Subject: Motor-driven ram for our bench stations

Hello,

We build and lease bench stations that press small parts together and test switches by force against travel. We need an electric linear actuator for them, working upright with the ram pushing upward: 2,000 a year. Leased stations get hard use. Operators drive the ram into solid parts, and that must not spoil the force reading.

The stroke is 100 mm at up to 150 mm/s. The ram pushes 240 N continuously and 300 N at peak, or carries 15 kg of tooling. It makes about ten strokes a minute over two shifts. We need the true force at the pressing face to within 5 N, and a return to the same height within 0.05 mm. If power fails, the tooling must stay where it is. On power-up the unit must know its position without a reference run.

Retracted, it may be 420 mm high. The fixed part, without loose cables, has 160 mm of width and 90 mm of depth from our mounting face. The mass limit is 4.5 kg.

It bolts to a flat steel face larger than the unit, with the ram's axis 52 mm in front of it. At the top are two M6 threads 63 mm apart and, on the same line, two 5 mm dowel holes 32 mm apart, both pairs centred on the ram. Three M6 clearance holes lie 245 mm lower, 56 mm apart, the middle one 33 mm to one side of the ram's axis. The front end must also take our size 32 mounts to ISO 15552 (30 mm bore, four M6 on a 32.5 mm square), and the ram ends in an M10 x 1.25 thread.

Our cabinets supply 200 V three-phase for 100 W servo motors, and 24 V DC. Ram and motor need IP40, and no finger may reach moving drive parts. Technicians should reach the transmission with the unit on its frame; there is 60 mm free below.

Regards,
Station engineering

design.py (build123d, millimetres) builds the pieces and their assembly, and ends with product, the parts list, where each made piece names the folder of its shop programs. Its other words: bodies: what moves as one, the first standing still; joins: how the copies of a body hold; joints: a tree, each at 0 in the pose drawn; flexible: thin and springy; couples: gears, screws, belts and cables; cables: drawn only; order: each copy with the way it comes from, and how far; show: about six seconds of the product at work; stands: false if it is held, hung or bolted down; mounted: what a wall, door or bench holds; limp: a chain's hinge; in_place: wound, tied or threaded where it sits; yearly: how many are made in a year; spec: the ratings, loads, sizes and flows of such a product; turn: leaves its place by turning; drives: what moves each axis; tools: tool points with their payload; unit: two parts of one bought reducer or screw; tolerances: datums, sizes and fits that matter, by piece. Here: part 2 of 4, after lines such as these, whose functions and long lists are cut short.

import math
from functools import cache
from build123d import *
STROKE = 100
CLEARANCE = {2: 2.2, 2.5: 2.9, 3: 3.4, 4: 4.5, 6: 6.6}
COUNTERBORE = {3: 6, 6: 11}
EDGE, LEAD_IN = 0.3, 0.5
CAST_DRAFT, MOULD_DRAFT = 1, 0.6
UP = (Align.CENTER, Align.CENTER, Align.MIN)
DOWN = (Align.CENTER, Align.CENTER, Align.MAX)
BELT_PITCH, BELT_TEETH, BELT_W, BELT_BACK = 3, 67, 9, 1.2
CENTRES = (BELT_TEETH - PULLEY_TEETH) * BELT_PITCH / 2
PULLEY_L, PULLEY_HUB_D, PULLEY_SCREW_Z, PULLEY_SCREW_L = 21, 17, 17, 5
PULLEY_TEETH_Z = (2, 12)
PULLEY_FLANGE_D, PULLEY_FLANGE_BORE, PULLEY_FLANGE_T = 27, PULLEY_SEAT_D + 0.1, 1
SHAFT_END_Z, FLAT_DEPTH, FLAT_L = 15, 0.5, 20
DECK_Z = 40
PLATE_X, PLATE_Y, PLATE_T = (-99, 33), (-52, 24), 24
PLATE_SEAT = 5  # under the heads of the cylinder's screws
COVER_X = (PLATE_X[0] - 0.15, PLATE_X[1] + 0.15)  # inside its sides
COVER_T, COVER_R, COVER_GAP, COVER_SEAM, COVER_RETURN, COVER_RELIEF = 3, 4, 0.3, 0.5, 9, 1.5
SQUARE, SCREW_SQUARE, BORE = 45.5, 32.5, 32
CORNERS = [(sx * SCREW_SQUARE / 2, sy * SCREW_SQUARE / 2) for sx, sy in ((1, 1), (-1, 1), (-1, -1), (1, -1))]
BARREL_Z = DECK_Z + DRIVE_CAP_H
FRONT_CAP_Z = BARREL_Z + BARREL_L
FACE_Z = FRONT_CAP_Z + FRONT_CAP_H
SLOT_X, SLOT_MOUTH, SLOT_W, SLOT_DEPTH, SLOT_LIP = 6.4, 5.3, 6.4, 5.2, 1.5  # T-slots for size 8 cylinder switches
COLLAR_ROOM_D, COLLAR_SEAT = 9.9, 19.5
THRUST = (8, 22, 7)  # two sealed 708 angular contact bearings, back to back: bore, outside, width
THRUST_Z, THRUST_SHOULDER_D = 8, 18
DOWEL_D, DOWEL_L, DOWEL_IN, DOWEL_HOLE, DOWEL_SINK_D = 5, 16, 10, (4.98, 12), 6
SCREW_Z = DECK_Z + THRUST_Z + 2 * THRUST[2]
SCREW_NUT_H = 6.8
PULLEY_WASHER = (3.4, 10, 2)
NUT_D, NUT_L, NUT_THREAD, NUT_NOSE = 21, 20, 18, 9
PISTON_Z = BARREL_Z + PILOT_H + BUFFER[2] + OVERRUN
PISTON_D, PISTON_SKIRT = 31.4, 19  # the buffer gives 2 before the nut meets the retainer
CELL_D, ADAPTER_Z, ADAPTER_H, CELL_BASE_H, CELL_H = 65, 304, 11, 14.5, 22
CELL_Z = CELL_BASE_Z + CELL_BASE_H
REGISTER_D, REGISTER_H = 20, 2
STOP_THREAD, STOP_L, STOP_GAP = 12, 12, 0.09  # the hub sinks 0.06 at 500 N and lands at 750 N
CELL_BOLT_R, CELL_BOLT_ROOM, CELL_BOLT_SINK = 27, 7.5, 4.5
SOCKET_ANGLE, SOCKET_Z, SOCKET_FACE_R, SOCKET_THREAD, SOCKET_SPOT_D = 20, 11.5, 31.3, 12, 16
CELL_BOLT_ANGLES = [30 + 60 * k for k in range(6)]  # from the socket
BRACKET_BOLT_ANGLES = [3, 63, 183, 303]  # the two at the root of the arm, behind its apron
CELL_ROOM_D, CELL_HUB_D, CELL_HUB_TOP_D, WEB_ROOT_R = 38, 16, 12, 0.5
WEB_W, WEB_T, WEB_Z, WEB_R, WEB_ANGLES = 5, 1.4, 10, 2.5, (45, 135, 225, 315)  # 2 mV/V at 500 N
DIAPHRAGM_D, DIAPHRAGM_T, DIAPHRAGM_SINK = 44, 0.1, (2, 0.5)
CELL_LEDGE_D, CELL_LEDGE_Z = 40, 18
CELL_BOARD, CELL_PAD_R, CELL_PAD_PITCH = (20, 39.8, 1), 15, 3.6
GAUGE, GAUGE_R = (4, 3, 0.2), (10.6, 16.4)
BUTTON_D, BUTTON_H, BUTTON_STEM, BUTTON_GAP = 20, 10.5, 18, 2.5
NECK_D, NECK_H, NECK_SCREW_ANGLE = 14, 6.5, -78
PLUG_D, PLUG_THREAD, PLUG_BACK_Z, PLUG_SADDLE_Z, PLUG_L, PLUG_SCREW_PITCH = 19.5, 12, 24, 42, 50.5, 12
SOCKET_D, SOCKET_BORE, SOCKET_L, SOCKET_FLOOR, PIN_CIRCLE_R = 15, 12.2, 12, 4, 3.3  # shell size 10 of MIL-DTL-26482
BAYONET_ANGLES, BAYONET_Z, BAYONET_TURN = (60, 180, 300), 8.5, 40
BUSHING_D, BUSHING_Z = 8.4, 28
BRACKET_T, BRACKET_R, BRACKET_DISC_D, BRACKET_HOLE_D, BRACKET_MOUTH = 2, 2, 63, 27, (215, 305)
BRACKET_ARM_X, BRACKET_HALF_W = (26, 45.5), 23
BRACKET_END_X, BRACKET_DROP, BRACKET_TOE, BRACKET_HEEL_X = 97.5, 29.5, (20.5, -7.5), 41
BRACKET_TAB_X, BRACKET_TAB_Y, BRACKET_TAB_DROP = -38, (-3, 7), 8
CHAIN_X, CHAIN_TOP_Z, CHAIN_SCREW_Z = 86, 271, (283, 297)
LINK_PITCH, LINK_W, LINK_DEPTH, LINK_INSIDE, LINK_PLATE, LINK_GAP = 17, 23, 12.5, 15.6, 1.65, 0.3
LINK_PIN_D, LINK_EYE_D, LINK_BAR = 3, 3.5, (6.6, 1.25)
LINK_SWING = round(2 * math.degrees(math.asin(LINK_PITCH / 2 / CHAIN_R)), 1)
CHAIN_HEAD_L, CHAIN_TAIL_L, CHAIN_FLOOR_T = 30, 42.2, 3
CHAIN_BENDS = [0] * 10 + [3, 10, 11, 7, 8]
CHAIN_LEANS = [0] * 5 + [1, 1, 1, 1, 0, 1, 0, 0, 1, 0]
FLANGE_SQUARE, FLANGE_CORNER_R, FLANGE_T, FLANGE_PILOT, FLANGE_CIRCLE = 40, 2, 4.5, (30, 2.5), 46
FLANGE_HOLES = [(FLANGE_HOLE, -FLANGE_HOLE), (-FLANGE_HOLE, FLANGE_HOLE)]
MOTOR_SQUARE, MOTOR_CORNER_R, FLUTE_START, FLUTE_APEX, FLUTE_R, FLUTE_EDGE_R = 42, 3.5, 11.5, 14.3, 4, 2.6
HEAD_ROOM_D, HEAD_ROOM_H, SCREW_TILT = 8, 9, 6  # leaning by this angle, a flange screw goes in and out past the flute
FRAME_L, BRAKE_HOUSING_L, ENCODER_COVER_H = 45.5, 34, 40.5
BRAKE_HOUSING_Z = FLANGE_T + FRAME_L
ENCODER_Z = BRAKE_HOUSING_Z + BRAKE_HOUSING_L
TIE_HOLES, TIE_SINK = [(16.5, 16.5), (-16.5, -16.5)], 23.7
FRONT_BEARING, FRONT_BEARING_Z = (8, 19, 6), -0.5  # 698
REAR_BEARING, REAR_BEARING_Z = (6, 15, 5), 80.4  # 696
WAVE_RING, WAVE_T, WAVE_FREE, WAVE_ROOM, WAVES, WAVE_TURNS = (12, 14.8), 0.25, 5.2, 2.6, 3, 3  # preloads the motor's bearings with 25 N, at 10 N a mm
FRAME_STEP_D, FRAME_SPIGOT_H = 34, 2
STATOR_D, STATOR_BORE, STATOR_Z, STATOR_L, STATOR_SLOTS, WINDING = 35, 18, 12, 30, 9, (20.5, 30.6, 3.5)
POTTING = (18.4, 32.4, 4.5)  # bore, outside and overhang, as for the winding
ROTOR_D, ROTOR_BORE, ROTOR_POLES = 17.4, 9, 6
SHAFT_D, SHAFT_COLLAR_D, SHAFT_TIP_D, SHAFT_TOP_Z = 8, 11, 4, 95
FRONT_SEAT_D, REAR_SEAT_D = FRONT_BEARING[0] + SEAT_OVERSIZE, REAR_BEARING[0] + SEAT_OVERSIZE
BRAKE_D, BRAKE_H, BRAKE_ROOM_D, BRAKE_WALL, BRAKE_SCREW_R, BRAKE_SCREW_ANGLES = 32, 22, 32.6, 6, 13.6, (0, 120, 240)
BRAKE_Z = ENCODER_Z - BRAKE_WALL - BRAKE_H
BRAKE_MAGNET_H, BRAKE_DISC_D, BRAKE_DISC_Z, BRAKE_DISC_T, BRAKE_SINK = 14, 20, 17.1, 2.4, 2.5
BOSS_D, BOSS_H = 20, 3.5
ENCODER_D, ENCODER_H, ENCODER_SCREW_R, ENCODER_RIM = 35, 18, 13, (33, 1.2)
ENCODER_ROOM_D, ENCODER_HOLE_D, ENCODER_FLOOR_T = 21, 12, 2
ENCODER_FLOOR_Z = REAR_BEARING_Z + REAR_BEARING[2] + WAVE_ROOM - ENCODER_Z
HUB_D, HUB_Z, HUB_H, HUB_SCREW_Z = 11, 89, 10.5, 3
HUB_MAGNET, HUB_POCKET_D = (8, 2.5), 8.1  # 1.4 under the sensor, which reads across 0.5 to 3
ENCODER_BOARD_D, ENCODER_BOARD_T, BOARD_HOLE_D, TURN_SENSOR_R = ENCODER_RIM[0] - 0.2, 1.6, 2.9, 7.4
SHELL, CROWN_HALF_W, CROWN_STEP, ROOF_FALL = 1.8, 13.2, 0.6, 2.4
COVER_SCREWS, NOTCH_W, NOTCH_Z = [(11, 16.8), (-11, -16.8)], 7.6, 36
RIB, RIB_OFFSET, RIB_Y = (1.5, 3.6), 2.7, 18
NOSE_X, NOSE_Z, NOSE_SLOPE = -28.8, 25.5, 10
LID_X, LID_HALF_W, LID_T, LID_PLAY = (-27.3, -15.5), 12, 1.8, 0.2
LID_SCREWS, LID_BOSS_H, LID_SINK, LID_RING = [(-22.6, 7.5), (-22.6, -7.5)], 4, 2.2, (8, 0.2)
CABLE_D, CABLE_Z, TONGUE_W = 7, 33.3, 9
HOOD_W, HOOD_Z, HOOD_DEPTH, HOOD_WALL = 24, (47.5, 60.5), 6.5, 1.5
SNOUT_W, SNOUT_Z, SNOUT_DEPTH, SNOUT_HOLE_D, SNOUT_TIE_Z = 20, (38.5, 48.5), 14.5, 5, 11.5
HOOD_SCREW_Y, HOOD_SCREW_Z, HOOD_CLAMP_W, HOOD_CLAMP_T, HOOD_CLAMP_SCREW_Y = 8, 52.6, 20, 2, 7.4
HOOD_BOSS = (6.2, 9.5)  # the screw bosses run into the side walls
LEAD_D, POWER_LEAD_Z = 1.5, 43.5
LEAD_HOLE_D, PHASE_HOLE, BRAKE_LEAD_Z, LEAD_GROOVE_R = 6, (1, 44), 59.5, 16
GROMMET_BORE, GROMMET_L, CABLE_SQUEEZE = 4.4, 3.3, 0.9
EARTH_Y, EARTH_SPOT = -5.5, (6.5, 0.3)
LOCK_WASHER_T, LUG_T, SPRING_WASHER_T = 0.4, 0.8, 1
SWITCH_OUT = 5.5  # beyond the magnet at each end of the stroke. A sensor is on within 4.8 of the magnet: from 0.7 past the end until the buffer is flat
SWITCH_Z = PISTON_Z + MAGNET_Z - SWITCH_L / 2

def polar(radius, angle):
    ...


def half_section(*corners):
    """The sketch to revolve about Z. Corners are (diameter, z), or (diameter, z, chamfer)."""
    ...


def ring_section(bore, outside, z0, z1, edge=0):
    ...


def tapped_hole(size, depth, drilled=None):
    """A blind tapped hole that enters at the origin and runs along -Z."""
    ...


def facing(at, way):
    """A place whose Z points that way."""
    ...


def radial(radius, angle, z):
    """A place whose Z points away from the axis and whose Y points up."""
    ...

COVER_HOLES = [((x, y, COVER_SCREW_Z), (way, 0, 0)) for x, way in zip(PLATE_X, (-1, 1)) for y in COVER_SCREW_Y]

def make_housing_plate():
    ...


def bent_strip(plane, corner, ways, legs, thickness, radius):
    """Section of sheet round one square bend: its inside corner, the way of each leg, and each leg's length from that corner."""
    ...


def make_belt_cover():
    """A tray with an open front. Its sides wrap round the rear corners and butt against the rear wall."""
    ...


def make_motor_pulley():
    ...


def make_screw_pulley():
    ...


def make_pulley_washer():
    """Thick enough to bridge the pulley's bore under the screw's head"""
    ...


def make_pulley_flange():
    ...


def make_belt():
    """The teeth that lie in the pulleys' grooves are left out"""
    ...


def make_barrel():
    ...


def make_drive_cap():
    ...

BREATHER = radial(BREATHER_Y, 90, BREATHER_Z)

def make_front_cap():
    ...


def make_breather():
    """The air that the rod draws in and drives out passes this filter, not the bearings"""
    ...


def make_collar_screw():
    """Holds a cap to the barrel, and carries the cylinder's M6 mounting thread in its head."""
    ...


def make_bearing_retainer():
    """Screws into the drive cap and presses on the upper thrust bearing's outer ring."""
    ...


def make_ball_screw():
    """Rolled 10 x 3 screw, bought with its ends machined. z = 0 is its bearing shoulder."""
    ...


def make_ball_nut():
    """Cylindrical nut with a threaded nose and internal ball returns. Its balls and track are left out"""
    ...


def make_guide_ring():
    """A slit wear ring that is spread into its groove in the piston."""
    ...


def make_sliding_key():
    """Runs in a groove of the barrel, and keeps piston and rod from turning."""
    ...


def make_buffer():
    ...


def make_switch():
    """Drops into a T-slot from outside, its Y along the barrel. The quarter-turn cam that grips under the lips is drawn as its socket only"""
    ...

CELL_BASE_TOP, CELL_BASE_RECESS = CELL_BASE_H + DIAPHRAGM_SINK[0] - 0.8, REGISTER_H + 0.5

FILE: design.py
def make_cell_base():
    """Carries the cell by its rim, and the overload stop under its hub."""
    top, register = CELL_BASE_TOP, DIAPHRAGM_D - 0.08
    with BuildPart() as base:
        revolve(half_section((REGISTER_D, 0, EDGE), (CELL_D, 0, EDGE), (CELL_D, CELL_BASE_H, LEAD_IN), (register, CELL_BASE_H), (register, top, 0.4),
                             (STOP_THREAD, top), (STOP_THREAD, CELL_BASE_RECESS), (REGISTER_D, CELL_BASE_RECESS)), Axis.Z)
        with Locations(*[polar(CELL_BOLT_R, angle) for angle in CELL_BOLT_ANGLES]):
            Hole(CLEARANCE[4] / 2)
    return base.part


def cell_windows():
    """The four openings between the flexure's webs."""
    with BuildSketch() as windows:
        Circle(CELL_ROOM_D / 2 - WEB_ROOT_R - 0.1)
        Circle(CELL_HUB_D / 2 + WEB_ROOT_R + 0.1, mode=Mode.SUBTRACT)
        for angle in WEB_ANGLES[:2]:
            Rectangle(CELL_D, WEB_W, rotation=angle, mode=Mode.SUBTRACT)
        fillet([v for v in windows.vertices() if min(abs(v.X), abs(v.Y)) > 1], WEB_R + 0.1)
    return windows.sketch


def make_cell_flexure():
    """The body of the bought load cell: a hub hangs in the rim by four gauged webs. The socket's side is +X."""
    low, high = DIAPHRAGM_SINK[0], CELL_H - DIAPHRAGM_SINK[1]
    with BuildPart() as cell:
        revolve(half_section((6, low), (DIAPHRAGM_D, low), (DIAPHRAGM_D, 0, EDGE), (CELL_D, 0, LEAD_IN), (CELL_D, CELL_H, LEAD_IN), (6, CELL_H)), Axis.Z)
        with BuildSketch(Plane.XZ):  # the rooms under and over the webs
            with Locations((CELL_HUB_D / 2, WEB_Z - CELL_H), (CELL_HUB_D / 2, WEB_Z + WEB_T)):
                RectangleRounded((CELL_ROOM_D - CELL_HUB_D) / 2, CELL_H, WEB_ROOT_R, align=Align.MIN)
        revolve(axis=Axis.Z, mode=Mode.SUBTRACT)
        for bore, outside, z0, z1 in ((CELL_HUB_D, CELL_LEDGE_D, CELL_LEDGE_Z, high), (CELL_HUB_TOP_D, DIAPHRAGM_D, high, CELL_H)):
            revolve(ring_section(bore, outside, z0, z1), Axis.Z, mode=Mode.SUBTRACT)
        extrude(cell_windows(), CELL_LEDGE_Z, dir=(0, 0, 1), mode=Mode.SUBTRACT)
        with Locations(*[(*polar(CELL_BOLT_R, angle), CELL_H) for angle in CELL_BOLT_ANGLES]):
            CounterBoreHole(CLEARANCE[4] / 2, CELL_BOLT_ROOM / 2, CELL_BOLT_SINK)
        with Locations(radial(SOCKET_FACE_R, 0, SOCKET_Z)):
            Cylinder(SOCKET_SPOT_D / 2, 3, align=UP, mode=Mode.SUBTRACT)
            Cylinder(SOCKET_THREAD / 2, SOCKET_FACE_R - CELL_ROOM_D / 2 + 2, align=DOWN, mode=Mode.SUBTRACT)
    return cell.part


def make_diaphragm():
    """A foil that the cell's maker welds to hub and rim."""
    with BuildPart() as foil:
        revolve(ring_section(CELL_HUB_TOP_D + 0.4, DIAPHRAGM_D - 0.4, 0, DIAPHRAGM_T), Axis.Z)
    return foil.part


def make_strain_gauge():
    with BuildPart() as gauge:
        Box(*GAUGE, align=UP)
    return gauge.part


def make_cell_board():
    with BuildPart() as board:
        revolve(ring_section(CELL_BOARD[0], CELL_BOARD[1], 0, CELL_BOARD[2]), Axis.Z)
    return board.part


def make_button():
    with BuildPart() as button:
        revolve(half_section((0, -BUTTON_STEM), (6, -BUTTON_STEM, 0.7), (6, 0, 0.8), (BUTTON_D, 0, LEAD_IN), (BUTTON_D, BUTTON_H, LEAD_IN), (0, BUTTON_H)), Axis.Z)
    return button.part


def make_button_neck():
    """A round locknut on the button's stem, with a set screw."""
    with BuildPart() as neck:
        revolve(half_section((6, 0), (NECK_D, 0, LEAD_IN), (NECK_D, NECK_H, LEAD_IN), (6, NECK_H)), Axis.Z)
        with Locations(radial(0, 0, NECK_H / 2)):
            Cylinder(1.5, NECK_D, align=UP, mode=Mode.SUBTRACT)
    return neck.part


def make_cell_socket():
    """Six-pin circular socket with a keyway and three bayonet pins. Its Y points up."""
    with BuildPart() as socket:
        revolve(half_section((0, -8), (SOCKET_THREAD, -8, 0.7), (SOCKET_THREAD, 0), (SOCKET_SPOT_D - 0.4, 0), (SOCKET_SPOT_D - 0.4, 2.5), (SOCKET_D, 2.5), (SOCKET_D, SOCKET_L, EDGE),
                             (SOCKET_BORE, SOCKET_L), (SOCKET_BORE, SOCKET_FLOOR), (0, SOCKET_FLOOR)), Axis.Z)
        with Locations((0, SOCKET_BORE / 2, SOCKET_FLOOR)):
            Box(2.2, 1.4, SOCKET_L, align=UP, mode=Mode.SUBTRACT)
        with Locations(*[radial(SOCKET_D / 2 - 0.5, angle, BAYONET_Z) for angle in BAYONET_ANGLES]):
            Cylinder(1, 1.4, align=UP)
        for z, height in ((SOCKET_FLOOR, 6), (-10.5, 2.5)):
            with Locations((0, 0, z)):
                with PolarLocations(PIN_CIRCLE_R, 6):
                    Cylinder(0.5, height, align=UP)
    return socket.part


PLUG_SADDLE_MID = (PLUG_SADDLE_Z + PLUG_L) / 2
PLUG_BODY_D, PLUG_COLLAR_Z, PLUG_TAIL_Z = SOCKET_D - 2, SOCKET_L + 2, PLUG_BACK_Z + 6


def make_cell_plug():
    """The plug's keyed shell with its six contacts."""
    nose = SOCKET_BORE - 0.2
    with BuildPart() as plug:
        revolve(half_section((0, SOCKET_FLOOR), (nose, SOCKET_FLOOR, EDGE), (nose, SOCKET_L), (SOCKET_D, SOCKET_L), (SOCKET_D, PLUG_COLLAR_Z), (PLUG_BODY_D, PLUG_COLLAR_Z), (PLUG_BODY_D, PLUG_BACK_Z),
                             (PLUG_THREAD, PLUG_BACK_Z), (PLUG_THREAD, PLUG_TAIL_Z, LEAD_IN), (BUSHING_D, PLUG_TAIL_Z), (BUSHING_D, BUSHING_Z), (0, BUSHING_Z)), Axis.Z)
        with Locations((0, nose / 2, SOCKET_L)):
            Box(2, 1.4, SOCKET_L - SOCKET_FLOOR - 1, align=DOWN)
        with Locations((0, 0, SOCKET_FLOOR)):
            with PolarLocations(PIN_CIRCLE_R, 6):
                Cylinder(0.5, 7, align=UP, mode=Mode.SUBTRACT)
    return plug.part


def make_plug_ring():
    """Turns freely on the shell. Its three grooves end in holes, in which the socket's pins show once it is locked."""
    bore, waist, end, groove = SOCKET_D + 0.2, PLUG_D - 1, PLUG_BACK_Z - 0.1, SOCKET_D + 2.2
    with BuildPart() as ring:
        revolve(half_section((bore, 3), (waist, 3, EDGE), (waist, 13), (PLUG_D, 13, EDGE), (PLUG_D, 15, EDGE), (waist, 15), (waist, 16), (PLUG_D, 16, EDGE), (PLUG_D, 18, EDGE), (waist, 18), (waist, end, LEAD_IN),
                             (PLUG_BODY_D + 0.2, end), (PLUG_BODY_D + 0.2, PLUG_COLLAR_Z), (bore, PLUG_COLLAR_Z)), Axis.Z)
        for angle in BAYONET_ANGLES:
            mouth = Rot(0, 0, angle - BAYONET_TURN - 10)
            revolve(mouth * ring_section(SOCKET_D, groove, 0, BAYONET_Z), Axis.Z, 20, mode=Mode.SUBTRACT)
            revolve(mouth * ring_section(SOCKET_D, groove, BAYONET_Z - 1, BAYONET_Z + 1.2), Axis.Z, BAYONET_TURN + 10, mode=Mode.SUBTRACT)
            with Locations(radial(0, angle, BAYONET_Z + 0.1)):
                Cylinder(1.2, PLUG_D, align=UP, mode=Mode.SUBTRACT)
    return ring.part


def make_plug_backshell():
    """The fluted back nut and the fixed half of the cable clamp. Its Y points up."""
    floor = PLUG_TAIL_Z + 0.5
    with BuildPart() as plug:
        revolve(half_section((PLUG_THREAD, PLUG_BACK_Z), (15.5, PLUG_BACK_Z), (15.5, 25.5), (18, 25.5, LEAD_IN), (18, 35.5, 1.5), (BUSHING_D, 35.5), (BUSHING_D, floor), (PLUG_THREAD, floor)), Axis.Z)
        with Locations((0, 0, 27)):
            with PolarLocations(9.4, 14):
                Cylinder(1.3, 6, align=UP, mode=Mode.SUBTRACT)
        with Locations((0, -5.2, 35)):
            Box(6, 2.4, PLUG_L - 35, align=UP)
        with Locations((0, -4, PLUG_SADDLE_MID)):
            Box(PLUG_SCREW_PITCH + 5.5, 4.8, PLUG_L - PLUG_SADDLE_Z)
        with Locations((0, 0, floor)):
            Cylinder(BUSHING_D / 2, PLUG_L, align=UP, mode=Mode.SUBTRACT)
        with Locations(*[facing((s * PLUG_SCREW_PITCH / 2, 0, PLUG_SADDLE_MID), (0, 1, 0)) for s in (-1, 1)]):
            Hole(1.25)
    return plug.part


def make_plug_saddle():
    with BuildPart() as saddle:
        with BuildSketch(Plane.XY.offset(PLUG_SADDLE_Z)):
            with Locations((0, 4)):
                RectangleRounded(PLUG_SCREW_PITCH + 5.5, 4.8, 0.8)
            Circle(BUSHING_D / 2, mode=Mode.SUBTRACT)
        extrude(amount=PLUG_L - PLUG_SADDLE_Z)
        with Locations(*[facing((s * PLUG_SCREW_PITCH / 2, 0, PLUG_SADDLE_MID), (0, 1, 0)) for s in (-1, 1)]):
            Hole(CLEARANCE[2.5] / 2)
    return saddle.part


def make_cable_bushing():
    with BuildPart() as bushing:
        revolve(ring_section(CABLE_D, BUSHING_D, BUSHING_Z, PLUG_L), Axis.Z)
    return bushing.part


# ======== Chain bracket and chain

BRACKET_BEND = BRACKET_T + BRACKET_R
BRACKET_BOLTS = [polar(CELL_BOLT_R, SOCKET_ANGLE + angle) for angle in BRACKET_BOLT_ANGLES]
BRACKET_CHAIN_HOLES = [(CHAIN_X, z - ADAPTER_Z) for z in CHAIN_SCREW_Z]


def bracket_base():
    """The flat part of the bracket, up to where its two bends begin."""
    with BuildSketch() as base:
        Circle(BRACKET_DISC_D / 2)
        with Locations((BRACKET_ARM_X[0], BRACKET_BEND - BRACKET_HALF_W)):
            Rectangle(BRACKET_ARM_X[1] - BRACKET_ARM_X[0], 2 * BRACKET_HALF_W - BRACKET_BEND, align=Align.MIN)
        with Locations((0, BRACKET_HALF_W)):
            Rectangle(BRACKET_ARM_X[0], 10, align=(Align.MIN, Align.MAX))
        with Locations((BRACKET_TAB_X + BRACKET_BEND, BRACKET_TAB_Y[0])):
            Rectangle(10, BRACKET_TAB_Y[1] - BRACKET_TAB_Y[0], align=Align.MIN)
        Circle(BRACKET_HOLE_D / 2, mode=Mode.SUBTRACT)
        Polygon((0, 0), *[polar(CELL_D, angle) for angle in BRACKET_MOUTH], align=None, mode=Mode.SUBTRACT)
        fillet(base.vertices().sort_by_distance((BRACKET_ARM_X[1], BRACKET_HALF_W))[0], 2)
        with Locations(*BRACKET_BOLTS):
            Circle(CLEARANCE[4] / 2, mode=Mode.SUBTRACT)
    return base.sketch


def bracket_apron():
    """The upright plate that carries the chain, as (x, z) below the bracket's top face."""
    with BuildSketch() as apron:
        Polygon((BRACKET_ARM_X[0], -BRACKET_BEND), (BRACKET_ARM_X[0], BRACKET_TOE[1]), BRACKET_TOE, (BRACKET_HEEL_X, -BRACKET_DROP), (BRACKET_END_X, -BRACKET_DROP), (BRACKET_END_X, -BRACKET_BEND), align=None)
        fillet([v for v in apron.vertices() if v.X > BRACKET_HEEL_X - 1], 2)
        fillet(apron.vertices().sort_by(Axis.X)[0], 0.8)
        with Locations(*BRACKET_CHAIN_HOLES):
            Circle(CLEARANCE[2.5] / 2, mode=Mode.SUBTRACT)
    return apron.sketch


def make_chain_bracket():
    with BuildPart() as bracket:
        extrude(bracket_base(), BRACKET_T, dir=(0, 0, -1))
        bend = bent_strip(Plane.YZ.offset(BRACKET_ARM_X[0]), (BRACKET_T - BRACKET_HALF_W, -BRACKET_T), (1, -1), (2 * BRACKET_R, 2 * BRACKET_R), BRACKET_T, BRACKET_R)
        extrude(bend, BRACKET_ARM_X[1] - BRACKET_ARM_X[0], dir=(1, 0, 0))
        extrude(Plane.XZ.offset(BRACKET_HALF_W) * bracket_apron(), BRACKET_T, dir=(0, 1, 0))
        tab = bent_strip(Plane.XZ.offset(-BRACKET_TAB_Y[0]), (BRACKET_TAB_X + BRACKET_T, -BRACKET_T), (1, -1), (2 * BRACKET_R, BRACKET_TAB_DROP - BRACKET_T), BRACKET_T, BRACKET_R)
        extrude(tab, BRACKET_TAB_Y[1] - BRACKET_TAB_Y[0], dir=(0, 1, 0))
    return bracket.part


def chain_cheeks(length, pins, eyes):
    """Both side walls of a link, from its upper pivot down along -Z. Square heels stop it bending backward, and shorter toes at the chain's radius."""
    r, inner, outer, swing = LINK_DEPTH / 2, LINK_INSIDE / 2, LINK_W / 2, math.radians(LINK_SWING)
    toe = (r + LINK_GAP - r * math.sin(swing)) / math.cos(swing)
    with BuildSketch() as web:
        Rectangle(LINK_DEPTH, length, align=(Align.CENTER, Align.MAX))
        for z, way, there in ((0, Align.MAX, pins), (-length, Align.MIN, eyes)):
            if there:
                with Locations((0, z)):
                    Circle(r + LINK_GAP, mode=Mode.SUBTRACT)
                    Rectangle(LINK_DEPTH, r / 2, align=(Align.CENTER, way), mode=Mode.SUBTRACT)
        if pins:
            Rectangle(LINK_DEPTH, r + LINK_GAP, align=(Align.CENTER, Align.MAX), mode=Mode.SUBTRACT)
    with BuildPart() as cheeks:
        extrude(Plane.YZ.offset(inner) * web.sketch, outer - inner, dir=(1, 0, 0))
        if pins:
            with BuildSketch(Plane.YZ.offset(inner)):
                Circle(r)
                Rectangle(LINK_DEPTH, r + 2, align=(Align.CENTER, Align.MAX))
            extrude(amount=LINK_PLATE)
            with BuildSketch(Plane.YZ.offset(inner)):
                Circle(LINK_PIN_D / 2)
            extrude(amount=outer - inner - 0.2)
        if eyes:
            with BuildSketch(Plane.YZ.offset(outer)):
                with Locations((0, -length)):
                    Circle(r)
                    Rectangle(LINK_DEPTH, r + 2, align=(Align.CENTER, Align.MIN))
                    Rectangle(r, r, align=(Align.MIN, Align.MAX))
                    Rectangle(r, toe, align=(Align.MAX, Align.MAX))
                    Circle(LINK_EYE_D / 2, mode=Mode.SUBTRACT)
            extrude(amount=-LINK_PLATE)
        mirror(about=Plane.YZ)
    return cheeks.part


def make_chain_link():
    with BuildPart() as link:
        add(chain_cheeks(LINK_PITCH, True, True))
        with Locations(*[(0, s * (LINK_DEPTH - LINK_BAR[1]) / 2, -LINK_PITCH / 2) for s in (-1, 1)]):
            Box(LINK_INSIDE, LINK_BAR[1], LINK_BAR[0])
    return link.part


CHAIN_HEAD_Z = CHAIN_TOP_Z + CHAIN_HEAD_L


def make_chain_head():
    """The end connector on the bracket, with two threaded inserts."""
    with BuildPart() as head:
        add(chain_cheeks(CHAIN_HEAD_L, False, True))
        with Locations((0, -LINK_DEPTH / 2, 0)):
            Box(LINK_INSIDE, CHAIN_FLOOR_T, CHAIN_HEAD_L - 6, align=(Align.CENTER, Align.MIN, Align.MAX))
        with Locations(*[facing((0, 0, z - CHAIN_HEAD_Z), (0, -1, 0)) for z in CHAIN_SCREW_Z]):
            Hole(1.25)
    return head.part


def make_chain_tail():
    """The free end connector."""
    r = LINK_DEPTH / 2
    with BuildPart() as tail:
        add(chain_cheeks(CHAIN_TAIL_L, True, False))
        with Locations((0, r, -LINK_PITCH / 2)):
            Box(LINK_INSIDE, LINK_BAR[1], LINK_BAR[0], align=(Align.CENTER, Align.MAX, Align.CENTER))
        with Locations((0, r, -CHAIN_TAIL_L)):
            Box(LINK_INSIDE, 2, CHAIN_TAIL_L - 20, align=(Align.CENTER, Align.MAX, Align.MIN))
        with BuildSketch(Plane.YZ):
            Polygon((-r, -CHAIN_TAIL_L), (r - 4, -CHAIN_TAIL_L), (-r, 7 - CHAIN_TAIL_L), align=None)
        extrude(amount=LINK_W, both=True, mode=Mode.SUBTRACT)
        with Locations(*[facing((0, 0, z - CHAIN_TAIL_L), (0, -1, 0)) for z in (5, 16)]):
            Hole(CLEARANCE[2.5] / 2)
    return tail.part


def chain_places():
    """The upper pivot of each link, and last of the tail."""
    place, places = Location((CHAIN_X, BRACKET_T + LINK_DEPTH / 2 - BRACKET_HALF_W, CHAIN_TOP_Z)), []
    for bend, lean in zip(CHAIN_BENDS, CHAIN_LEANS):
        place = place * Rot(0, -lean, 0) * Rot(-bend, 0, 0)
        places.append(place)
        place = place * Pos(0, 0, -LINK_PITCH)
    return places


# ======== Servo motor


def motor_outline(inset=0):
    """A square with two round corners, and two that are fluted for the key of the flange screws."""
    half = MOTOR_SQUARE / 2
    side = [(half, half), (-FLUTE_START, half), (-FLUTE_APEX, FLUTE_APEX), (-half, FLUTE_START)]
    with BuildSketch() as outline:
        Polygon(*side, *[(-x, -y) for x, y in side], align=None)
        for (x, y), radius in zip(side, (MOTOR_CORNER_R, FLUTE_EDGE_R, FLUTE_R, FLUTE_EDGE_R)):
            fillet([outline.vertices().sort_by_distance((s * x, s * y))[0] for s in (-1, 1)], radius)
        if inset:
            offset(amount=-inset)
    return outline.sketch


def motor_section():
    """The extrusion of frame and brake housing, with the channels for the two tie screws."""
    with BuildSketch() as section:
        add(motor_outline())
        with Locations(*TIE_HOLES):
            Circle(CLEARANCE[3] / 2, mode=Mode.SUBTRACT)
    return section.sketch


def make_motor_flange():
    (pilot, pilot_h), top = FLANGE_PILOT, FLANGE_T + FRAME_SPIGOT_H
    spigot, seat = FRAME_STEP_D - 0.04, FRONT_BEARING[1] + 0.02
    with BuildPart() as flange:
        with BuildSketch():
            RectangleRounded(FLANGE_SQUARE, FLANGE_SQUARE, FLANGE_CORNER_R)
        extrude(amount=FLANGE_T)
        revolve(half_section((0, -pilot_h), (pilot - 0.02, -pilot_h, LEAD_IN), (pilot - 0.02, 0), (spigot, FLANGE_T), (spigot, top, LEAD_IN), (0, top)), Axis.Z)
        revolve(half_section((0, -pilot_h), (16, -pilot_h), (16, FRONT_BEARING_Z), (seat, FRONT_BEARING_Z), (seat, top - LEAD_IN), (seat + 2 * LEAD_IN, top), (0, top)), Axis.Z, mode=Mode.SUBTRACT)
        with Locations(*FLANGE_HOLES):
            Hole(CLEARANCE[4] / 2)
        with Locations(*TIE_HOLES):
            Hole(1.5)
    return flange.part


def on_lead_side(y, z):
    """A place on the motor's -X face; its Z points out and its Y up."""
    return radial(MOTOR_SQUARE / 2, 180, z) * Pos(-y, 0, 0)


FRAME_GROOVE_H = BRAKE_HOUSING_Z - STATOR_Z - STATOR_L


def make_motor_frame():
    """An extruded tube that carries the stator."""
    step = STATOR_Z - FLANGE_T
    with BuildPart() as frame:
        extrude(motor_section(), FRAME_L)
        revolve(half_section((0, 0), (FRAME_STEP_D, 0), (FRAME_STEP_D, step), (STATOR_D, step), (STATOR_D, FRAME_L - LEAD_IN), (STATOR_D + 2 * LEAD_IN, FRAME_L), (0, FRAME_L)), Axis.Z, mode=Mode.SUBTRACT)
        with Locations(*FLANGE_HOLES):
            Cylinder(HEAD_ROOM_D / 2, HEAD_ROOM_H, align=UP, mode=Mode.SUBTRACT)
        with Locations(on_lead_side(PHASE_HOLE[0], PHASE_HOLE[1] - FLANGE_T)):
            Hole(LEAD_HOLE_D / 2, 6)
        with Locations((-LEAD_GROOVE_R, PHASE_HOLE[0], FRAME_L)):  # the phase leads lie in this groove while the stator slides in
            Cylinder(LEAD_HOLE_D / 2, FRAME_GROOVE_H, align=DOWN, mode=Mode.SUBTRACT)
        with Locations(on_lead_side(EARTH_Y, POWER_LEAD_Z - FLANGE_T)):  # the earth lug's seat stays bare
            CounterBoreHole(1.5, EARTH_SPOT[0] / 2, EARTH_SPOT[1], 6)
    return frame.part


BRAKE_SCREWS = [polar(BRAKE_SCREW_R, angle) for angle in BRAKE_SCREW_ANGLES]
ENCODER_SCREWS = [(0, s * ENCODER_SCREW_R) for s in (-1, 1)]
COVER_THREAD, HOOD_THREAD = 9, 4.2
LEAD_GROOVE_Z = BRAKE_LEAD_Z - BRAKE_HOUSING_Z + LEAD_HOLE_D / 2 + 0.5


def make_brake_housing():
    """Holds the brake under its end wall. The rear bearing goes into the boss from outside, and floats there."""
    top, wall = BRAKE_HOUSING_L + BOSS_H, BRAKE_HOUSING_L - BRAKE_WALL
    seat, spigot, boss = REAR_BEARING[1], STATOR_D - 0.04, BOSS_D - 0.04
    with BuildPart() as housing:
        extrude(motor_outline(), BRAKE_HOUSING_L)
        revolve(half_section((0, -FRAME_SPIGOT_H), (spigot, -FRAME_SPIGOT_H, EDGE), (spigot, 0), (boss, BRAKE_HOUSING_L), (boss, top, LEAD_IN), (0, top)), Axis.Z)
        revolve(half_section((0, -FRAME_SPIGOT_H), (BRAKE_ROOM_D, -FRAME_SPIGOT_H), (BRAKE_ROOM_D, wall), (seat, wall, LEAD_IN), (seat, top - LEAD_IN), (seat + 2 * LEAD_IN, top), (0, top)), Axis.Z, mode=Mode.SUBTRACT)
        with Locations((0, 0, BRAKE_HOUSING_L)):
            with Locations(*TIE_HOLES):
                CounterBoreHole(CLEARANCE[3] / 2, COUNTERBORE[3] / 2, TIE_SINK, BRAKE_HOUSING_L)
            with Locations(*BRAKE_SCREWS, *ENCODER_SCREWS):
                Cylinder(1.25, BRAKE_WALL, align=DOWN, mode=Mode.SUBTRACT)
            with Locations(*COVER_SCREWS):
                add(tapped_hole(3, COVER_THREAD), mode=Mode.SUBTRACT)
        with Locations(on_lead_side(0, BRAKE_LEAD_Z - BRAKE_HOUSING_Z)):
            Cylinder(LEAD_HOLE_D / 2, 6, align=DOWN, mode=Mode.SUBTRACT)
        with Locations((-LEAD_GROOVE_R, 0, LEAD_GROOVE_Z)):  # the leads lie in this groove while the brake slides in
            Cylinder(LEAD_HOLE_D / 2, LEAD_GROOVE_Z + FRAME_SPIGOT_H, align=DOWN, mode=Mode.SUBTRACT)
        with Locations(*[on_lead_side(s * HOOD_SCREW_Y, HOOD_SCREW_Z - BRAKE_HOUSING_Z) for s in (-1, 1)]):
            add(tapped_hole(2, HOOD_THREAD), mode=Mode.SUBTRACT)
    return housing.part


BRAKE_FLAT_Z = BRAKE_Z + BRAKE_MAGNET_H - 2


def make_motor_shaft():
    """z = 0 is the flange's face. Flats drive the pulley, the brake and the encoder hub, which seats on the last shoulder."""
    end, collar, rotor_top = SHAFT_END_Z - DECK_Z, FRONT_BEARING_Z + FRONT_BEARING[2], STATOR_Z + STATOR_L
    slip, seat, rear, tip = SHAFT_D - 0.02, ROTOR_BORE - 0.04, REAR_BEARING[0] - 0.02, SHAFT_TIP_D - 0.02
    with BuildPart() as shaft:
        revolve(half_section((0, end), (slip, end, LEAD_IN), (slip, FRONT_BEARING_Z), (FRONT_SEAT_D, FRONT_BEARING_Z), (FRONT_SEAT_D, collar), (SHAFT_COLLAR_D, collar), (SHAFT_COLLAR_D, STATOR_Z), (seat, STATOR_Z), (seat, rotor_top, LEAD_IN),
                             (slip, rotor_top), (slip, REAR_BEARING_Z, EDGE), (REAR_SEAT_D, REAR_BEARING_Z), (REAR_SEAT_D, REAR_BEARING_Z + REAR_BEARING[2]), (rear, REAR_BEARING_Z + REAR_BEARING[2]),
                             (rear, HUB_Z, EDGE), (tip, HUB_Z), (tip, SHAFT_TOP_Z, EDGE), (0, SHAFT_TOP_Z)), Axis.Z)
        for d, z0, z1 in SHAFT_FLATS:
            with Locations((d / 2 - FLAT_DEPTH, 0, z0)):
                Box(2, d, z1 - z0, align=(Align.MIN, Align.CENTER, Align.MIN), mode=Mode.SUBTRACT)
    return shaft.part


SHAFT_FLATS = [(SHAFT_D, SHAFT_END_Z - DECK_Z, SHAFT_END_Z - DECK_Z + FLAT_L), (SHAFT_D, BRAKE_FLAT_Z, REAR_BEARING_Z), (SHAFT_TIP_D, HUB_Z + 0.5, SHAFT_TOP_Z + 0.5)]


def make_stator_core():
    with BuildPart() as core:
        with BuildSketch():
            Circle(STATOR_D / 2 - 0.02)
            Circle(STATOR_BORE / 2, mode=Mode.SUBTRACT)
            with PolarLocations(0, STATOR_SLOTS):
                Polygon((8.5, -0.6), (10, -0.6), (10.4, -2), (15, -3.7), (15.5, 0), (15, 3.7), (10.4, 2), (10, 0.6), (8.5, 0.6), align=None, mode=Mode.SUBTRACT)
        extrude(amount=STATOR_L)
    return core.part


def make_stator_winding():
    inner, outer, overhang = WINDING
    with BuildPart() as winding:
        with BuildSketch():
            with PolarLocations(0, STATOR_SLOTS):
                Polygon((10.6, -1.85), (14.85, -3.4), (15.3, 0), (14.85, 3.4), (10.6, 1.85), align=None)
        extrude(amount=STATOR_L)
        for z in (-overhang, STATOR_L):
            revolve(ring_section(inner, outer, z, z + overhang, 0.2), Axis.Z)
    return winding.part


PHASE_EXITS = [(PHASE_HOLE[0] + y, PHASE_HOLE[1] + z) for y, z in (polar(1, angle) for angle in (30, 150, 270))]


def make_stator_potting():
    """Epoxy that closes the slots and lies 0.9 thick between the end turns and the frame"""
    bore, outside, overhang = POTTING
    with BuildPart() as potting:
        for z in (-overhang, STATOR_L):
            revolve(ring_section(bore, outside, z, z + overhang), Axis.Z)
        with PolarLocations(bore / 2 + 0.5, STATOR_SLOTS):
            Box(0.8, 1.1, STATOR_L, align=UP)
        for z in (-WINDING[2], STATOR_L):
            revolve(ring_section(*WINDING[:2], z, z + WINDING[2]), Axis.Z, mode=Mode.SUBTRACT)
        with Locations(*[on_lead_side(y, z - STATOR_Z) for y, z in PHASE_EXITS]):
            Hole(LEAD_D / 2, (MOTOR_SQUARE - WINDING[1]) / 2 + 1)
    return potting.part


def make_rotor():
    """A steel hub with surface magnets."""
    with BuildPart() as rotor:
        with BuildSketch():
            Circle(ROTOR_D / 2)
            Circle(ROTOR_BORE / 2, mode=Mode.SUBTRACT)
            with PolarLocations(ROTOR_D / 2, ROTOR_POLES):
                Rectangle(3.6, 0.8, mode=Mode.SUBTRACT)
        extrude(amount=STATOR_L)
    return rotor.part


def make_brake():
    """Magnet body, armature and end plate, held apart by three sleeves. Springs press the armature on the disc."""
    disc_top = BRAKE_DISC_Z + BRAKE_DISC_T
    with BuildPart() as brake:
        for z0, z1 in ((0, BRAKE_MAGNET_H), (BRAKE_MAGNET_H + 0.2, BRAKE_DISC_Z - 0.2), (disc_top + 0.2, BRAKE_H)):
            revolve(ring_section(12.5, BRAKE_D, z0, z1), Axis.Z)
        revolve(ring_section(16, 22, 3, BRAKE_MAGNET_H), Axis.Z, mode=Mode.SUBTRACT)
        with Locations(*BRAKE_SCREWS):
            Cylinder(2.1, BRAKE_H, align=UP)
        with Locations(*[facing((x, y, 0), (0, 0, -1)) for x, y in BRAKE_SCREWS]):
            CounterBoreHole(1.35, 2.35, BRAKE_SINK)
    return brake.part


def make_brake_coil():
    with BuildPart() as coil:
        revolve(ring_section(16, 22, 3, BRAKE_MAGNET_H - 0.5), Axis.Z)
    return coil.part


def make_brake_disc():
    """Slides on the shaft's flat. A cone leads the shaft in."""
    bore = SHAFT_D + 0.1
    with BuildPart() as disc:
        revolve(half_section((0, BRAKE_MAGNET_H), (12, BRAKE_MAGNET_H), (12, BRAKE_DISC_Z), (BRAKE_DISC_D, BRAKE_DISC_Z), (BRAKE_DISC_D, BRAKE_DISC_Z + BRAKE_DISC_T), (12, BRAKE_DISC_Z + BRAKE_DISC_T), (12, BRAKE_H - 0.5), (0, BRAKE_H - 0.5)), Axis.Z)
        with BuildSketch():
            Circle(bore / 2)
            with Locations((bore / 2 - FLAT_DEPTH, 0)):
                Rectangle(2, bore, align=(Align.MIN, Align.CENTER), mode=Mode.SUBTRACT)
        extrude(amount=BRAKE_H, mode=Mode.SUBTRACT)
        revolve(half_section((0, BRAKE_MAGNET_H), (bore + 2, BRAKE_MAGNET_H), (bore - 2, BRAKE_MAGNET_H + 2), (0, BRAKE_MAGNET_H + 2)), Axis.Z, mode=Mode.SUBTRACT)
    return disc.part


def make_wave_washer():
    """Three waved turns, crest to crest, about their middle plane. It is drawn 0.15 into each seat."""
    bore, outside = WAVE_RING
    pitch = (WAVE_ROOM + 0.3 - WAVE_T / 2) / WAVE_TURNS
    with BuildPart() as washer:
        for turn in range(WAVE_TURNS):
            middle, rise, width = (turn - (WAVE_TURNS - 1) / 2) * pitch, (-1) ** turn * (pitch - WAVE_T / 2) / 2, (outside - bore) / 2 - 0.1 * (turn % 2)
            for wave in range(2 * WAVES):
                for angle in [(wave + k / 6) * 180 / WAVES for k in range(7)]:
                    with BuildSketch(Plane.XZ.rotated((0, 0, angle))):
                        with Locations(((bore + outside) / 4, middle + rise * math.cos(math.radians(WAVES * angle)))):
                            Rectangle(width, WAVE_T)
                loft()
    return washer.part

def make_encoder_housing():
    """Sits on the motor's boss and centres the board in its rim. Its floor backs the wave washer."""
    (rim, rim_h), floor = ENCODER_RIM, ENCODER_FLOOR_Z + ENCODER_FLOOR_T
    with BuildPart() as housing:
        revolve(half_section((BOSS_D, 0, LEAD_IN), (ENCODER_D, 0, EDGE), (ENCODER_D, ENCODER_H + rim_h), (rim, ENCODER_H + rim_h, EDGE), (rim, ENCODER_H), (ENCODER_ROOM_D, ENCODER_H, EDGE),
                             (ENCODER_ROOM_D, floor), (ENCODER_HOLE_D, floor), (ENCODER_HOLE_D, ENCODER_FLOOR_Z), (BOSS_D, ENCODER_FLOOR_Z)), Axis.Z)
        with Locations(*ENCODER_SCREWS):
            Hole(CLEARANCE[2.5] / 2)
    return housing.part


def make_encoder_hub():
    """Carries the magnet on the shaft's tip."""
    floor = HUB_H - HUB_MAGNET[1]
    with BuildPart() as hub:
        revolve(half_section((SHAFT_TIP_D, 0, EDGE), (HUB_D, 0, EDGE), (HUB_D, HUB_H, EDGE), (HUB_POCKET_D, HUB_H, EDGE), (HUB_POCKET_D, floor), (SHAFT_TIP_D, floor)), Axis.Z)
        with Locations(radial(0, 0, HUB_SCREW_Z)):
            Cylinder(1.5, HUB_D, align=UP, mode=Mode.SUBTRACT)
    return hub.part


def make_encoder_board():
    with BuildPart() as board:
        Cylinder(ENCODER_BOARD_D / 2, ENCODER_BOARD_T, align=UP)
        with Locations(*ENCODER_SCREWS):
            Hole(BOARD_HOLE_D / 2)
    return board.part


def encoder_cover_skin(inset=0):
    """The cover's main body under its crowned roof, with the two screw notches; with an inset, the room inside it."""
    half, top = MOTOR_SQUARE / 2, ENCODER_COVER_H - inset
    roof = [(CROWN_HALF_W - inset, top), (CROWN_HALF_W - inset + CROWN_STEP, top - CROWN_STEP), (half + 1, top - ROOF_FALL)]
    with BuildPart() as skin:
        loft([Pos(0, 0, z) * motor_outline(inset + z * math.tan(math.radians(MOULD_DRAFT))).face() for z in (0, ENCODER_COVER_H)], ruled=True)
        with BuildSketch(Plane.YZ):
            Polygon((-half - 1, 0), (half + 1, 0), *roof[::-1], *[(-y, z) for y, z in roof], align=None)
        extrude(amount=MOTOR_SQUARE, both=True, mode=Mode.INTERSECT)
        with BuildSketch(Plane.XY.offset(NOTCH_Z - inset)):
            with Locations(*[(x, y + math.copysign(5, y)) for x, y in COVER_SCREWS]):
                SlotCenterToCenter(10, NOTCH_W + 2 * inset, rotation=90)
        extrude(amount=8, taper=-2, mode=Mode.SUBTRACT)
    return skin.part


def encoder_cover_nose():
    """The box on the cover's side that takes the cable clamp."""
    rise = math.tan(math.radians(NOSE_SLOPE))
    with BuildPart() as nose:
        with BuildSketch(Plane.XY.offset(NOSE_Z - 3)):
            with Locations((NOSE_X, 0)):
                RectangleRounded(LID_X[1] + 1 - NOSE_X, 2 * CROWN_HALF_W + 0.6, 1.5, align=(Align.MIN, Align.CENTER))
        extrude(amount=ENCODER_COVER_H - NOSE_Z + 3, taper=MOULD_DRAFT)
        with BuildSketch(Plane.XZ):
            Polygon((NOSE_X - 1, 0), (NOSE_X + 15, 0), (NOSE_X + 15, NOSE_Z - 14 * rise), (NOSE_X - 1, NOSE_Z + 2 * rise), align=None)
        extrude(amount=MOTOR_SQUARE, both=True, mode=Mode.SUBTRACT)
    return nose.part


def encoder_cover_well():
    """What is open from above in the nose: the lid's well round two screw bosses, and the cable's notch."""
    floor, boss_top = NOSE_Z + SHELL + 0.3, ENCODER_COVER_H - LID_BOSS_H
    with BuildPart() as well:
        with BuildSketch(Plane.XY.offset(ENCODER_COVER_H)):
            with Locations((sum(LID_X) / 2, 0)):
                RectangleRounded(LID_X[1] - LID_X[0], 2 * LID_HALF_W, 1)
        extrude(amount=floor - ENCODER_COVER_H, taper=3)
        with BuildSketch(Plane.XY.offset(boss_top)):
            with Locations(*[(x - 2, y + math.copysign(2, y)) for x, y in LID_SCREWS]):
                RectangleRounded(9, 9, 2.5)
        extrude(amount=floor - boss_top - 1, taper=-1, mode=Mode.SUBTRACT)
        with Locations(*[(x, y, boss_top) for x, y in LID_SCREWS]):
            Cylinder(1.15, boss_top - floor - 0.4, align=DOWN)
        with BuildSketch(Plane.YZ.offset(NOSE_X - 1)):
            with Locations((0, CABLE_Z)):
                Circle(CABLE_D / 2)
                Trapezoid(TONGUE_W + 0.6, ENCODER_COVER_H - CABLE_Z, 88.5, rotation=180, align=(Align.CENTER, Align.MAX))
        extrude(amount=LID_X[0] - NOSE_X + 2)
    return well.part


def make_encoder_cover():
    with BuildPart() as cover:
        add(encoder_cover_skin())
        add(encoder_cover_nose())
        add(encoder_cover_skin(SHELL), mode=Mode.SUBTRACT)
        add(encoder_cover_well(), mode=Mode.SUBTRACT)
        with BuildSketch(Plane.XY.offset(NOTCH_Z - 1)):  # a rib on each side of a screw takes its force down to the housing
            with Locations(*[(x + side * RIB_OFFSET, math.copysign(RIB_Y, y)) for x, y in COVER_SCREWS for side in (-1, 1)]):
                Rectangle(*RIB)
        extrude(amount=1 - NOTCH_Z, taper=0.5)
        with Locations(*[(x, y, NOTCH_Z) for x, y in COVER_SCREWS]):
            Hole(CLEARANCE[3] / 2, SHELL + 0.1)
    return cover.part


def make_clamp_lid():
    """Closes the well; its tongue presses the encoder cable into the notch. z = 0 is its top."""
    drop = ENCODER_COVER_H - CABLE_Z
    with BuildPart() as lid:
        with BuildSketch():
            with Locations((sum(LID_X) / 2, 0)):
                RectangleRounded(LID_X[1] - LID_X[0] - 2 * LID_PLAY, 2 * (LID_HALF_W - LID_PLAY), 1)
        extrude(amount=-LID_T, taper=1)
        with Locations(*LID_SCREWS):
            Cone(3.9, 4.1, LID_BOSS_H, align=DOWN)
        with BuildSketch():
            with Locations((NOSE_X + 0.2, 0)):
                Rectangle(2.2, TONGUE_W + 0.2, align=(Align.MIN, Align.CENTER))
        extrude(amount=0.3 - drop, taper=1.5)
        with Locations(facing((NOSE_X, 0, -drop - CABLE_SQUEEZE), (1, 0, 0))):
            Cylinder(CABLE_D / 2, 2.6, align=UP, mode=Mode.SUBTRACT)
        with Locations(*LID_SCREWS):
            CounterBoreHole(1.6, 3, LID_SINK)
            Cylinder(LID_RING[0] / 2, LID_RING[1], align=DOWN, mode=Mode.SUBTRACT)
    return lid.part


def hood_body(inset=0):
    """The hood's box and snout; with an inset, the room inside. Z points away from the motor, Y up from the flange's face."""
    with BuildPart() as body:
        for width, (y0, y1), depth in ((HOOD_W, HOOD_Z, HOOD_DEPTH), (SNOUT_W, SNOUT_Z, SNOUT_DEPTH)):
            with BuildSketch():
                with Locations((0, (y0 + y1) / 2)):
                    RectangleRounded(width - 2 * inset, y1 - y0 - 2 * inset, 2 - inset)
            extrude(amount=depth - inset, taper=MOULD_DRAFT)
    return body.part


HOOD_SCREWS = [(s * HOOD_SCREW_Y, HOOD_SCREW_Z) for s in (-1, 1)]
CLAMP_SCREWS = [(s * HOOD_CLAMP_SCREW_Y, HOOD_DEPTH / 2) for s in (-1, 1)]
LEAD_NOTCH = (2 * LEAD_D + 0.4, 0.8 * LEAD_D)  # squeezes the two brake leads


def make_lead_hood():
    """Covers the two lead holes and the earth screw."""
    with BuildPart() as hood:
        add(hood_body())
        add(hood_body(HOOD_WALL), mode=Mode.SUBTRACT)
        with BuildSketch(Plane.XY.offset(HOOD_DEPTH - HOOD_WALL)):
            with Locations(*[(x, HOOD_Z[1] - HOOD_WALL / 2) for x, _ in HOOD_SCREWS]):
                RectangleRounded(*HOOD_BOSS, 0.5, align=(Align.CENTER, Align.MAX))
            with Locations((0, HOOD_Z[1] - HOOD_WALL)):
                Rectangle(2 * HOOD_SCREW_Y, HOOD_WALL)
        extrude(amount=HOOD_WALL - HOOD_DEPTH, taper=1)
        with Locations(*HOOD_SCREWS):
            Hole(CLEARANCE[2] / 2)
        with Locations((0, POWER_LEAD_Z, SNOUT_DEPTH)):
            Hole(SNOUT_HOLE_D / 2, HOOD_WALL + 0.1)
        with Locations((0, HOOD_Z[1], 0)):
            Box(*LEAD_NOTCH, HOOD_DEPTH, align=UP, mode=Mode.SUBTRACT)
        with Locations(*[facing((x, HOOD_Z[1], z), (0, 1, 0)) for x, z in CLAMP_SCREWS]):
            Hole(0.85, 5.3)
    return hood.part


def make_lead_clamp():
    """Holds the two brake leads on the hood."""
    with BuildPart() as clamp:
        with BuildSketch():
            RectangleRounded(HOOD_CLAMP_W, HOOD_DEPTH, 1)
        extrude(amount=HOOD_CLAMP_T, taper=1)
        Box(LEAD_NOTCH[0], HOOD_DEPTH, LEAD_NOTCH[1], mode=Mode.SUBTRACT)
        with Locations(*[(x, 0) for x, _ in CLAMP_SCREWS]):
            Hole(1.2)
    return clamp.part


def make_lead_grommet():
    with BuildPart() as grommet:
        revolve(ring_section(GROMMET_BORE, LEAD_HOLE_D + 0.4, -GROMMET_L, 0, 0.2), Axis.Z)
    return grommet.part


def make_earth_lug():
    """Its crimp barrel is left out"""
    with BuildPart() as lug:
        revolve(ring_section(3.2, 5.5, 0, LUG_T), Axis.Z)
    return lug.part


def motor_plug(rows, columns, pitch):
    """A keyed rectangular plug that lies on the floor; its cable enters along -X."""
    with BuildPart() as plug:
        Box(20, columns * pitch + 1.5, rows * pitch + 1.5, align=(Align.MAX, Align.CENTER, Align.MIN))
        with BuildSketch(Plane.YZ.offset(-20)):
            with Locations((0, (rows * pitch + 1.5) / 2)):
                with GridLocations(pitch, pitch, columns, rows):
                    RectangleRounded(pitch - 1, pitch - 1, 0.5)
        extrude(amount=9, mode=Mode.SUBTRACT)
        with Locations((-14, 0, rows * pitch + 1.5)):
            Box(10, 3.5, 1.5, align=UP)
    return plug.part


def cable_tie(width, height, strap, radius=None, tail=2.2):
    """A tie drawn round a bundle of that size, which runs along Y. Its tail is so many straps long."""
    radius = radius or height / 4
    with BuildPart() as tie:
        with BuildSketch(Plane.XZ):
            with Locations((0, height / 2 + 1)):
                RectangleRounded(width + 2, height + 2, radius + 1)
                RectangleRounded(width, height, radius, mode=Mode.SUBTRACT)
            with Locations((width / 2 + 0.5, height * 0.75)):
                Rectangle(strap, strap * 0.8, align=(Align.MIN, Align.CENTER))
                Rectangle(tail * strap, 1, align=(Align.MIN, Align.CENTER))
        extrude(amount=strap / 2, both=True)
    return tie.part


# ======== Standard parts

CAP_HEADS = {2: (3.8, 1.5), 2.5: (4.5, 2), 3: (5.5, 2.5), 4: (7, 3), 6: (10, 5)}  # diameter and key


@cache
def cap_screw(size, length):
    head, key = CAP_HEADS[size]
    with BuildPart() as screw:
        revolve(half_section((0, -length), (size, -length, 0.12 * size), (size, 0), (head, 0), (head, size, 0.1 * size), (0, size)), Axis.Z)
        with BuildSketch(Plane.XY.offset(size)):
            RegularPolygon(key / 2, 6, major_radius=False)
        extrude(amount=-0.55 * size, mode=Mode.SUBTRACT)
    return screw.part


@cache
def pan_screw(size, length, head, height, pointed=False):
    tip = [(0.2 * size, -length), (size, 0.8 * size - length)] if pointed else [(size, -length, 0.12 * size)]
    with BuildPart() as screw:
        revolve(half_section((0, -length), *tip, (size, 0), (head, 0), (head, height), (0, height)), Axis.Z)
        fillet(screw.edges().group_by(Axis.Z)[-1], 0.55 * height)
        with BuildSketch(Plane.XY.offset(height)):
            for angle in (0, 90):
                Rectangle(0.55 * head, 0.14 * head, rotation=angle)
        extrude(amount=-0.55 * height, mode=Mode.SUBTRACT)
    return screw.part


@cache
def set_screw(size, length):
    with BuildPart() as screw:
        revolve(half_section((0, -length), (size, -length, 0.12 * size), (size, 0), (0, 0)), Axis.Z)
        with BuildSketch():
            RegularPolygon(size / 4, 6, major_radius=False)
        extrude(amount=-0.39 * length, mode=Mode.SUBTRACT)
    return screw.part


def hex_nut(size, across, height):
    with BuildPart() as nut:
        with BuildSketch():
            RegularPolygon(across / 2, 6, major_radius=False)
        extrude(amount=height)
        revolve(half_section((size, 0), (across, 0), (1.2 * across, 0.06 * across), (1.2 * across, height - 0.06 * across), (across, height), (size, height)), Axis.Z, mode=Mode.INTERSECT)
    return nut.part


def washer(bore, outside, thickness):
    with BuildPart() as ring:
        revolve(ring_section(bore, outside, 0, thickness), Axis.Z)
    return ring.part


def round_pin(d, length, edge):
    with BuildPart() as pin:
        revolve(half_section((0, 0), (d, 0, edge), (d, length, edge), (0, length)), Axis.Z)
    return pin.part


def make_e_clip():
    with BuildPart() as clip:
        with BuildSketch():
            Circle(4.5)
            Circle(2, mode=Mode.SUBTRACT)
            Polygon((0, -1.67), (5, -1.67), (5, 1.67), (0, 1.67), align=None, mode=Mode.SUBTRACT)
        extrude(amount=0.7)
    return clip.part


def bearing_rings(bore, outside, width):
    """Inner ring with its raceway, and outer ring with the seals and the row of balls, which is drawn as a plain ring"""
    between, ball, land = bore + 0.32 * (outside - bore), 0.14 * (outside - bore), outside - 0.4 * (outside - bore)
    with BuildPart() as inner:
        revolve(ring_section(bore, between, 0, width), Axis.Z)
        with Locations((0, 0, width / 2)):
            Torus((bore + outside) / 4, ball + 0.03, mode=Mode.SUBTRACT)
    with BuildPart() as outer:
        revolve(half_section((between + 0.1, EDGE), (land, EDGE), (land, 0), (outside, 0, EDGE), (outside, width, EDGE), (land, width), (land, width - EDGE), (between + 0.1, width - EDGE)), Axis.Z)
        with Locations((0, 0, width / 2)):
            Torus((bore + outside) / 4, ball)
    return inner.part, outer.part


# ======== Places

FLIP = Rot(180, 0, 0)
MOTOR = Location((-CENTRES, 0, DECK_Z))
ENCODER = MOTOR * Pos(0, 0, ENCODER_Z)
HOOD = MOTOR * on_lead_side(0, 0)
EARTH = MOTOR * on_lead_side(EARTH_Y, POWER_LEAD_Z) * Pos(0, 0, -EARTH_SPOT[1])
COVER_SEATS = [Pos(0, 0, DECK_Z) * facing(at, way) * Pos(0, 0, COVER_X[1] - PLATE_X[1] + COVER_T) for at, way in COVER_HOLES]
CELL = Location((0, 0, CELL_Z), (0, 0, SOCKET_ANGLE))
SOCKET = CELL * radial(SOCKET_FACE_R, 0, SOCKET_Z)
NECK = Location((0, 0, CELL_Z + CELL_H), (0, 0, NECK_SCREW_ANGLE))
PULLEYS = [Location((x, 0, SHAFT_END_Z)) for x in (-CENTRES, 0)]
SWITCHES = [radial(SQUARE / 2 - SLOT_DEPTH, 0, SWITCH_Z + up) * Pos(side * SLOT_X, 0, 0) for up, side in ((-SWITCH_OUT, 1), (STROKE + SWITCH_OUT, -1))]
GAUGES = [CELL * Rot(0, 0, angle) * Pos(GAUGE_R[k % 2], 0, WEB_Z + WEB_T) for k, angle in enumerate(WEB_ANGLES)]
CHAIN = chain_places()
BUTTON_Z = CELL_Z + CELL_H + NECK_H + BUTTON_GAP
COIL_CENTRE, COIL_TIES = (184, -59), ((210, 87), (348, 69))  # ties: angle and radius
POWER_PLUG, ENCODER_PLUG = Location((-285, -15, 0)), Location((-275, -45, 0))
LEAD_TIE = Location((129, 56, 0), (0, 0, -40))

if __name__ == "__main__":
    thrust_inner, thrust_outer = bearing_rings(*THRUST)
    front_inner, front_outer = bearing_rings(*FRONT_BEARING)
    rear_inner, rear_outer = bearing_rings(*REAR_BEARING)
    collar_screw, pulley_flange, guide_ring, sliding_key, buffer = make_collar_screw(), make_pulley_flange(), make_guide_ring(), make_sliding_key(), make_buffer()
    diaphragm, gauge, switch, link, grommet = make_diaphragm(), make_strain_gauge(), make_switch(), make_chain_link(), make_lead_grommet()
    spring_washer, washer_m4, washer_m3, dowel = washer(3.1, 5.6, SPRING_WASHER_T), washer(4.3, 9, 0.8), washer(3.2, 7, 0.5), round_pin(DOWEL_D, DOWEL_L, LEAD_IN)
    coil_tie = cable_tie(2 * CABLE_D + 0.4, 2 * CABLE_D + 0.4, 4.5)
    assembly = Compound(children=[
        Location((0, 0, DECK_Z)) * make_housing_plate(),  # Housing plate-1
        Location((0, 0, 0)) * make_belt_cover(),  # Belt cover-1
        *[place * washer_m3 for place in COVER_SEATS],  # Cover washer
        *[place * Pos(0, 0, 0.5) * cap_screw(3, 10) for place in COVER_SEATS],  # Cover screw
        *[Location((x, y, DECK_Z - PLATE_SEAT)) * FLIP * cap_screw(6, 16) for x, y in CORNERS],  # Cylinder screw
        PULLEYS[0] * make_motor_pulley(),  # Motor pulley-1
        PULLEYS[1] * make_screw_pulley(),  # Screw pulley-1
        *[place * Pos(0, 0, z) * pulley_flange for place in PULLEYS for z in (PULLEY_TEETH_Z[0] - PULLEY_FLANGE_T, PULLEY_TEETH_Z[1])],  # Pulley flange
        PULLEYS[0] * radial(SHAFT_D / 2 - FLAT_DEPTH + PULLEY_SCREW_L, 0, PULLEY_SCREW_Z) * set_screw(4, PULLEY_SCREW_L),  # Pulley set screw, thread lock-1
        Location((0, 0, SHAFT_END_Z - PULLEY_WASHER[2])) * make_pulley_washer(),  # Pulley washer-1
        Location((0, 0, SHAFT_END_Z - PULLEY_WASHER[2])) * FLIP * cap_screw(3, 10),  # Pulley screw, thread lock-1
        Location((-CENTRES / 2, 0, SHAFT_END_Z + (sum(PULLEY_TEETH_Z) - BELT_W) / 2)) * make_belt(),  # Belt-1
        Location((0, 0, DECK_Z)) * make_drive_cap(),  # Drive cap-1
        Location((0, 0, BARREL_Z)) * make_barrel(),  # Barrel-1
        Location((0, 0, FRONT_CAP_Z)) * make_front_cap(),  # Front cap-1
        Pos(0, 0, FRONT_CAP_Z) * BREATHER * make_breather(),  # Breather-1
        *[Location((x, y, z)) * turn * collar_screw for z, turn in ((DECK_Z + COLLAR_SEAT, FLIP), (FACE_Z - COLLAR_SEAT, Rot(0, 0, 0))) for x, y in CORNERS],  # Collar screw
        *[Location((0, 0, DECK_Z + THRUST_Z + k * THRUST[2])) * thrust_inner for k in range(2)],  # Thrust bearing inner ring
        *[Location((0, 0, DECK_Z + THRUST_Z + k * THRUST[2])) * thrust_outer for k in range(2)],  # Thrust bearing outer ring
        Location((0, 0, SCREW_Z)) * make_bearing_retainer(),  # Bearing retainer-1
        Location((0, 0, DECK_Z + THRUST_Z)) * FLIP * hex_nut(8, 13, SCREW_NUT_H),  # Bearing locknut, thread lock-1
        Location((0, 0, SCREW_Z)) * make_ball_screw(),  # Ball screw-1
        Location((0, 0, PISTON_Z + PISTON_SKIRT - NUT_L)) * make_ball_nut(),  # Ball nut-1
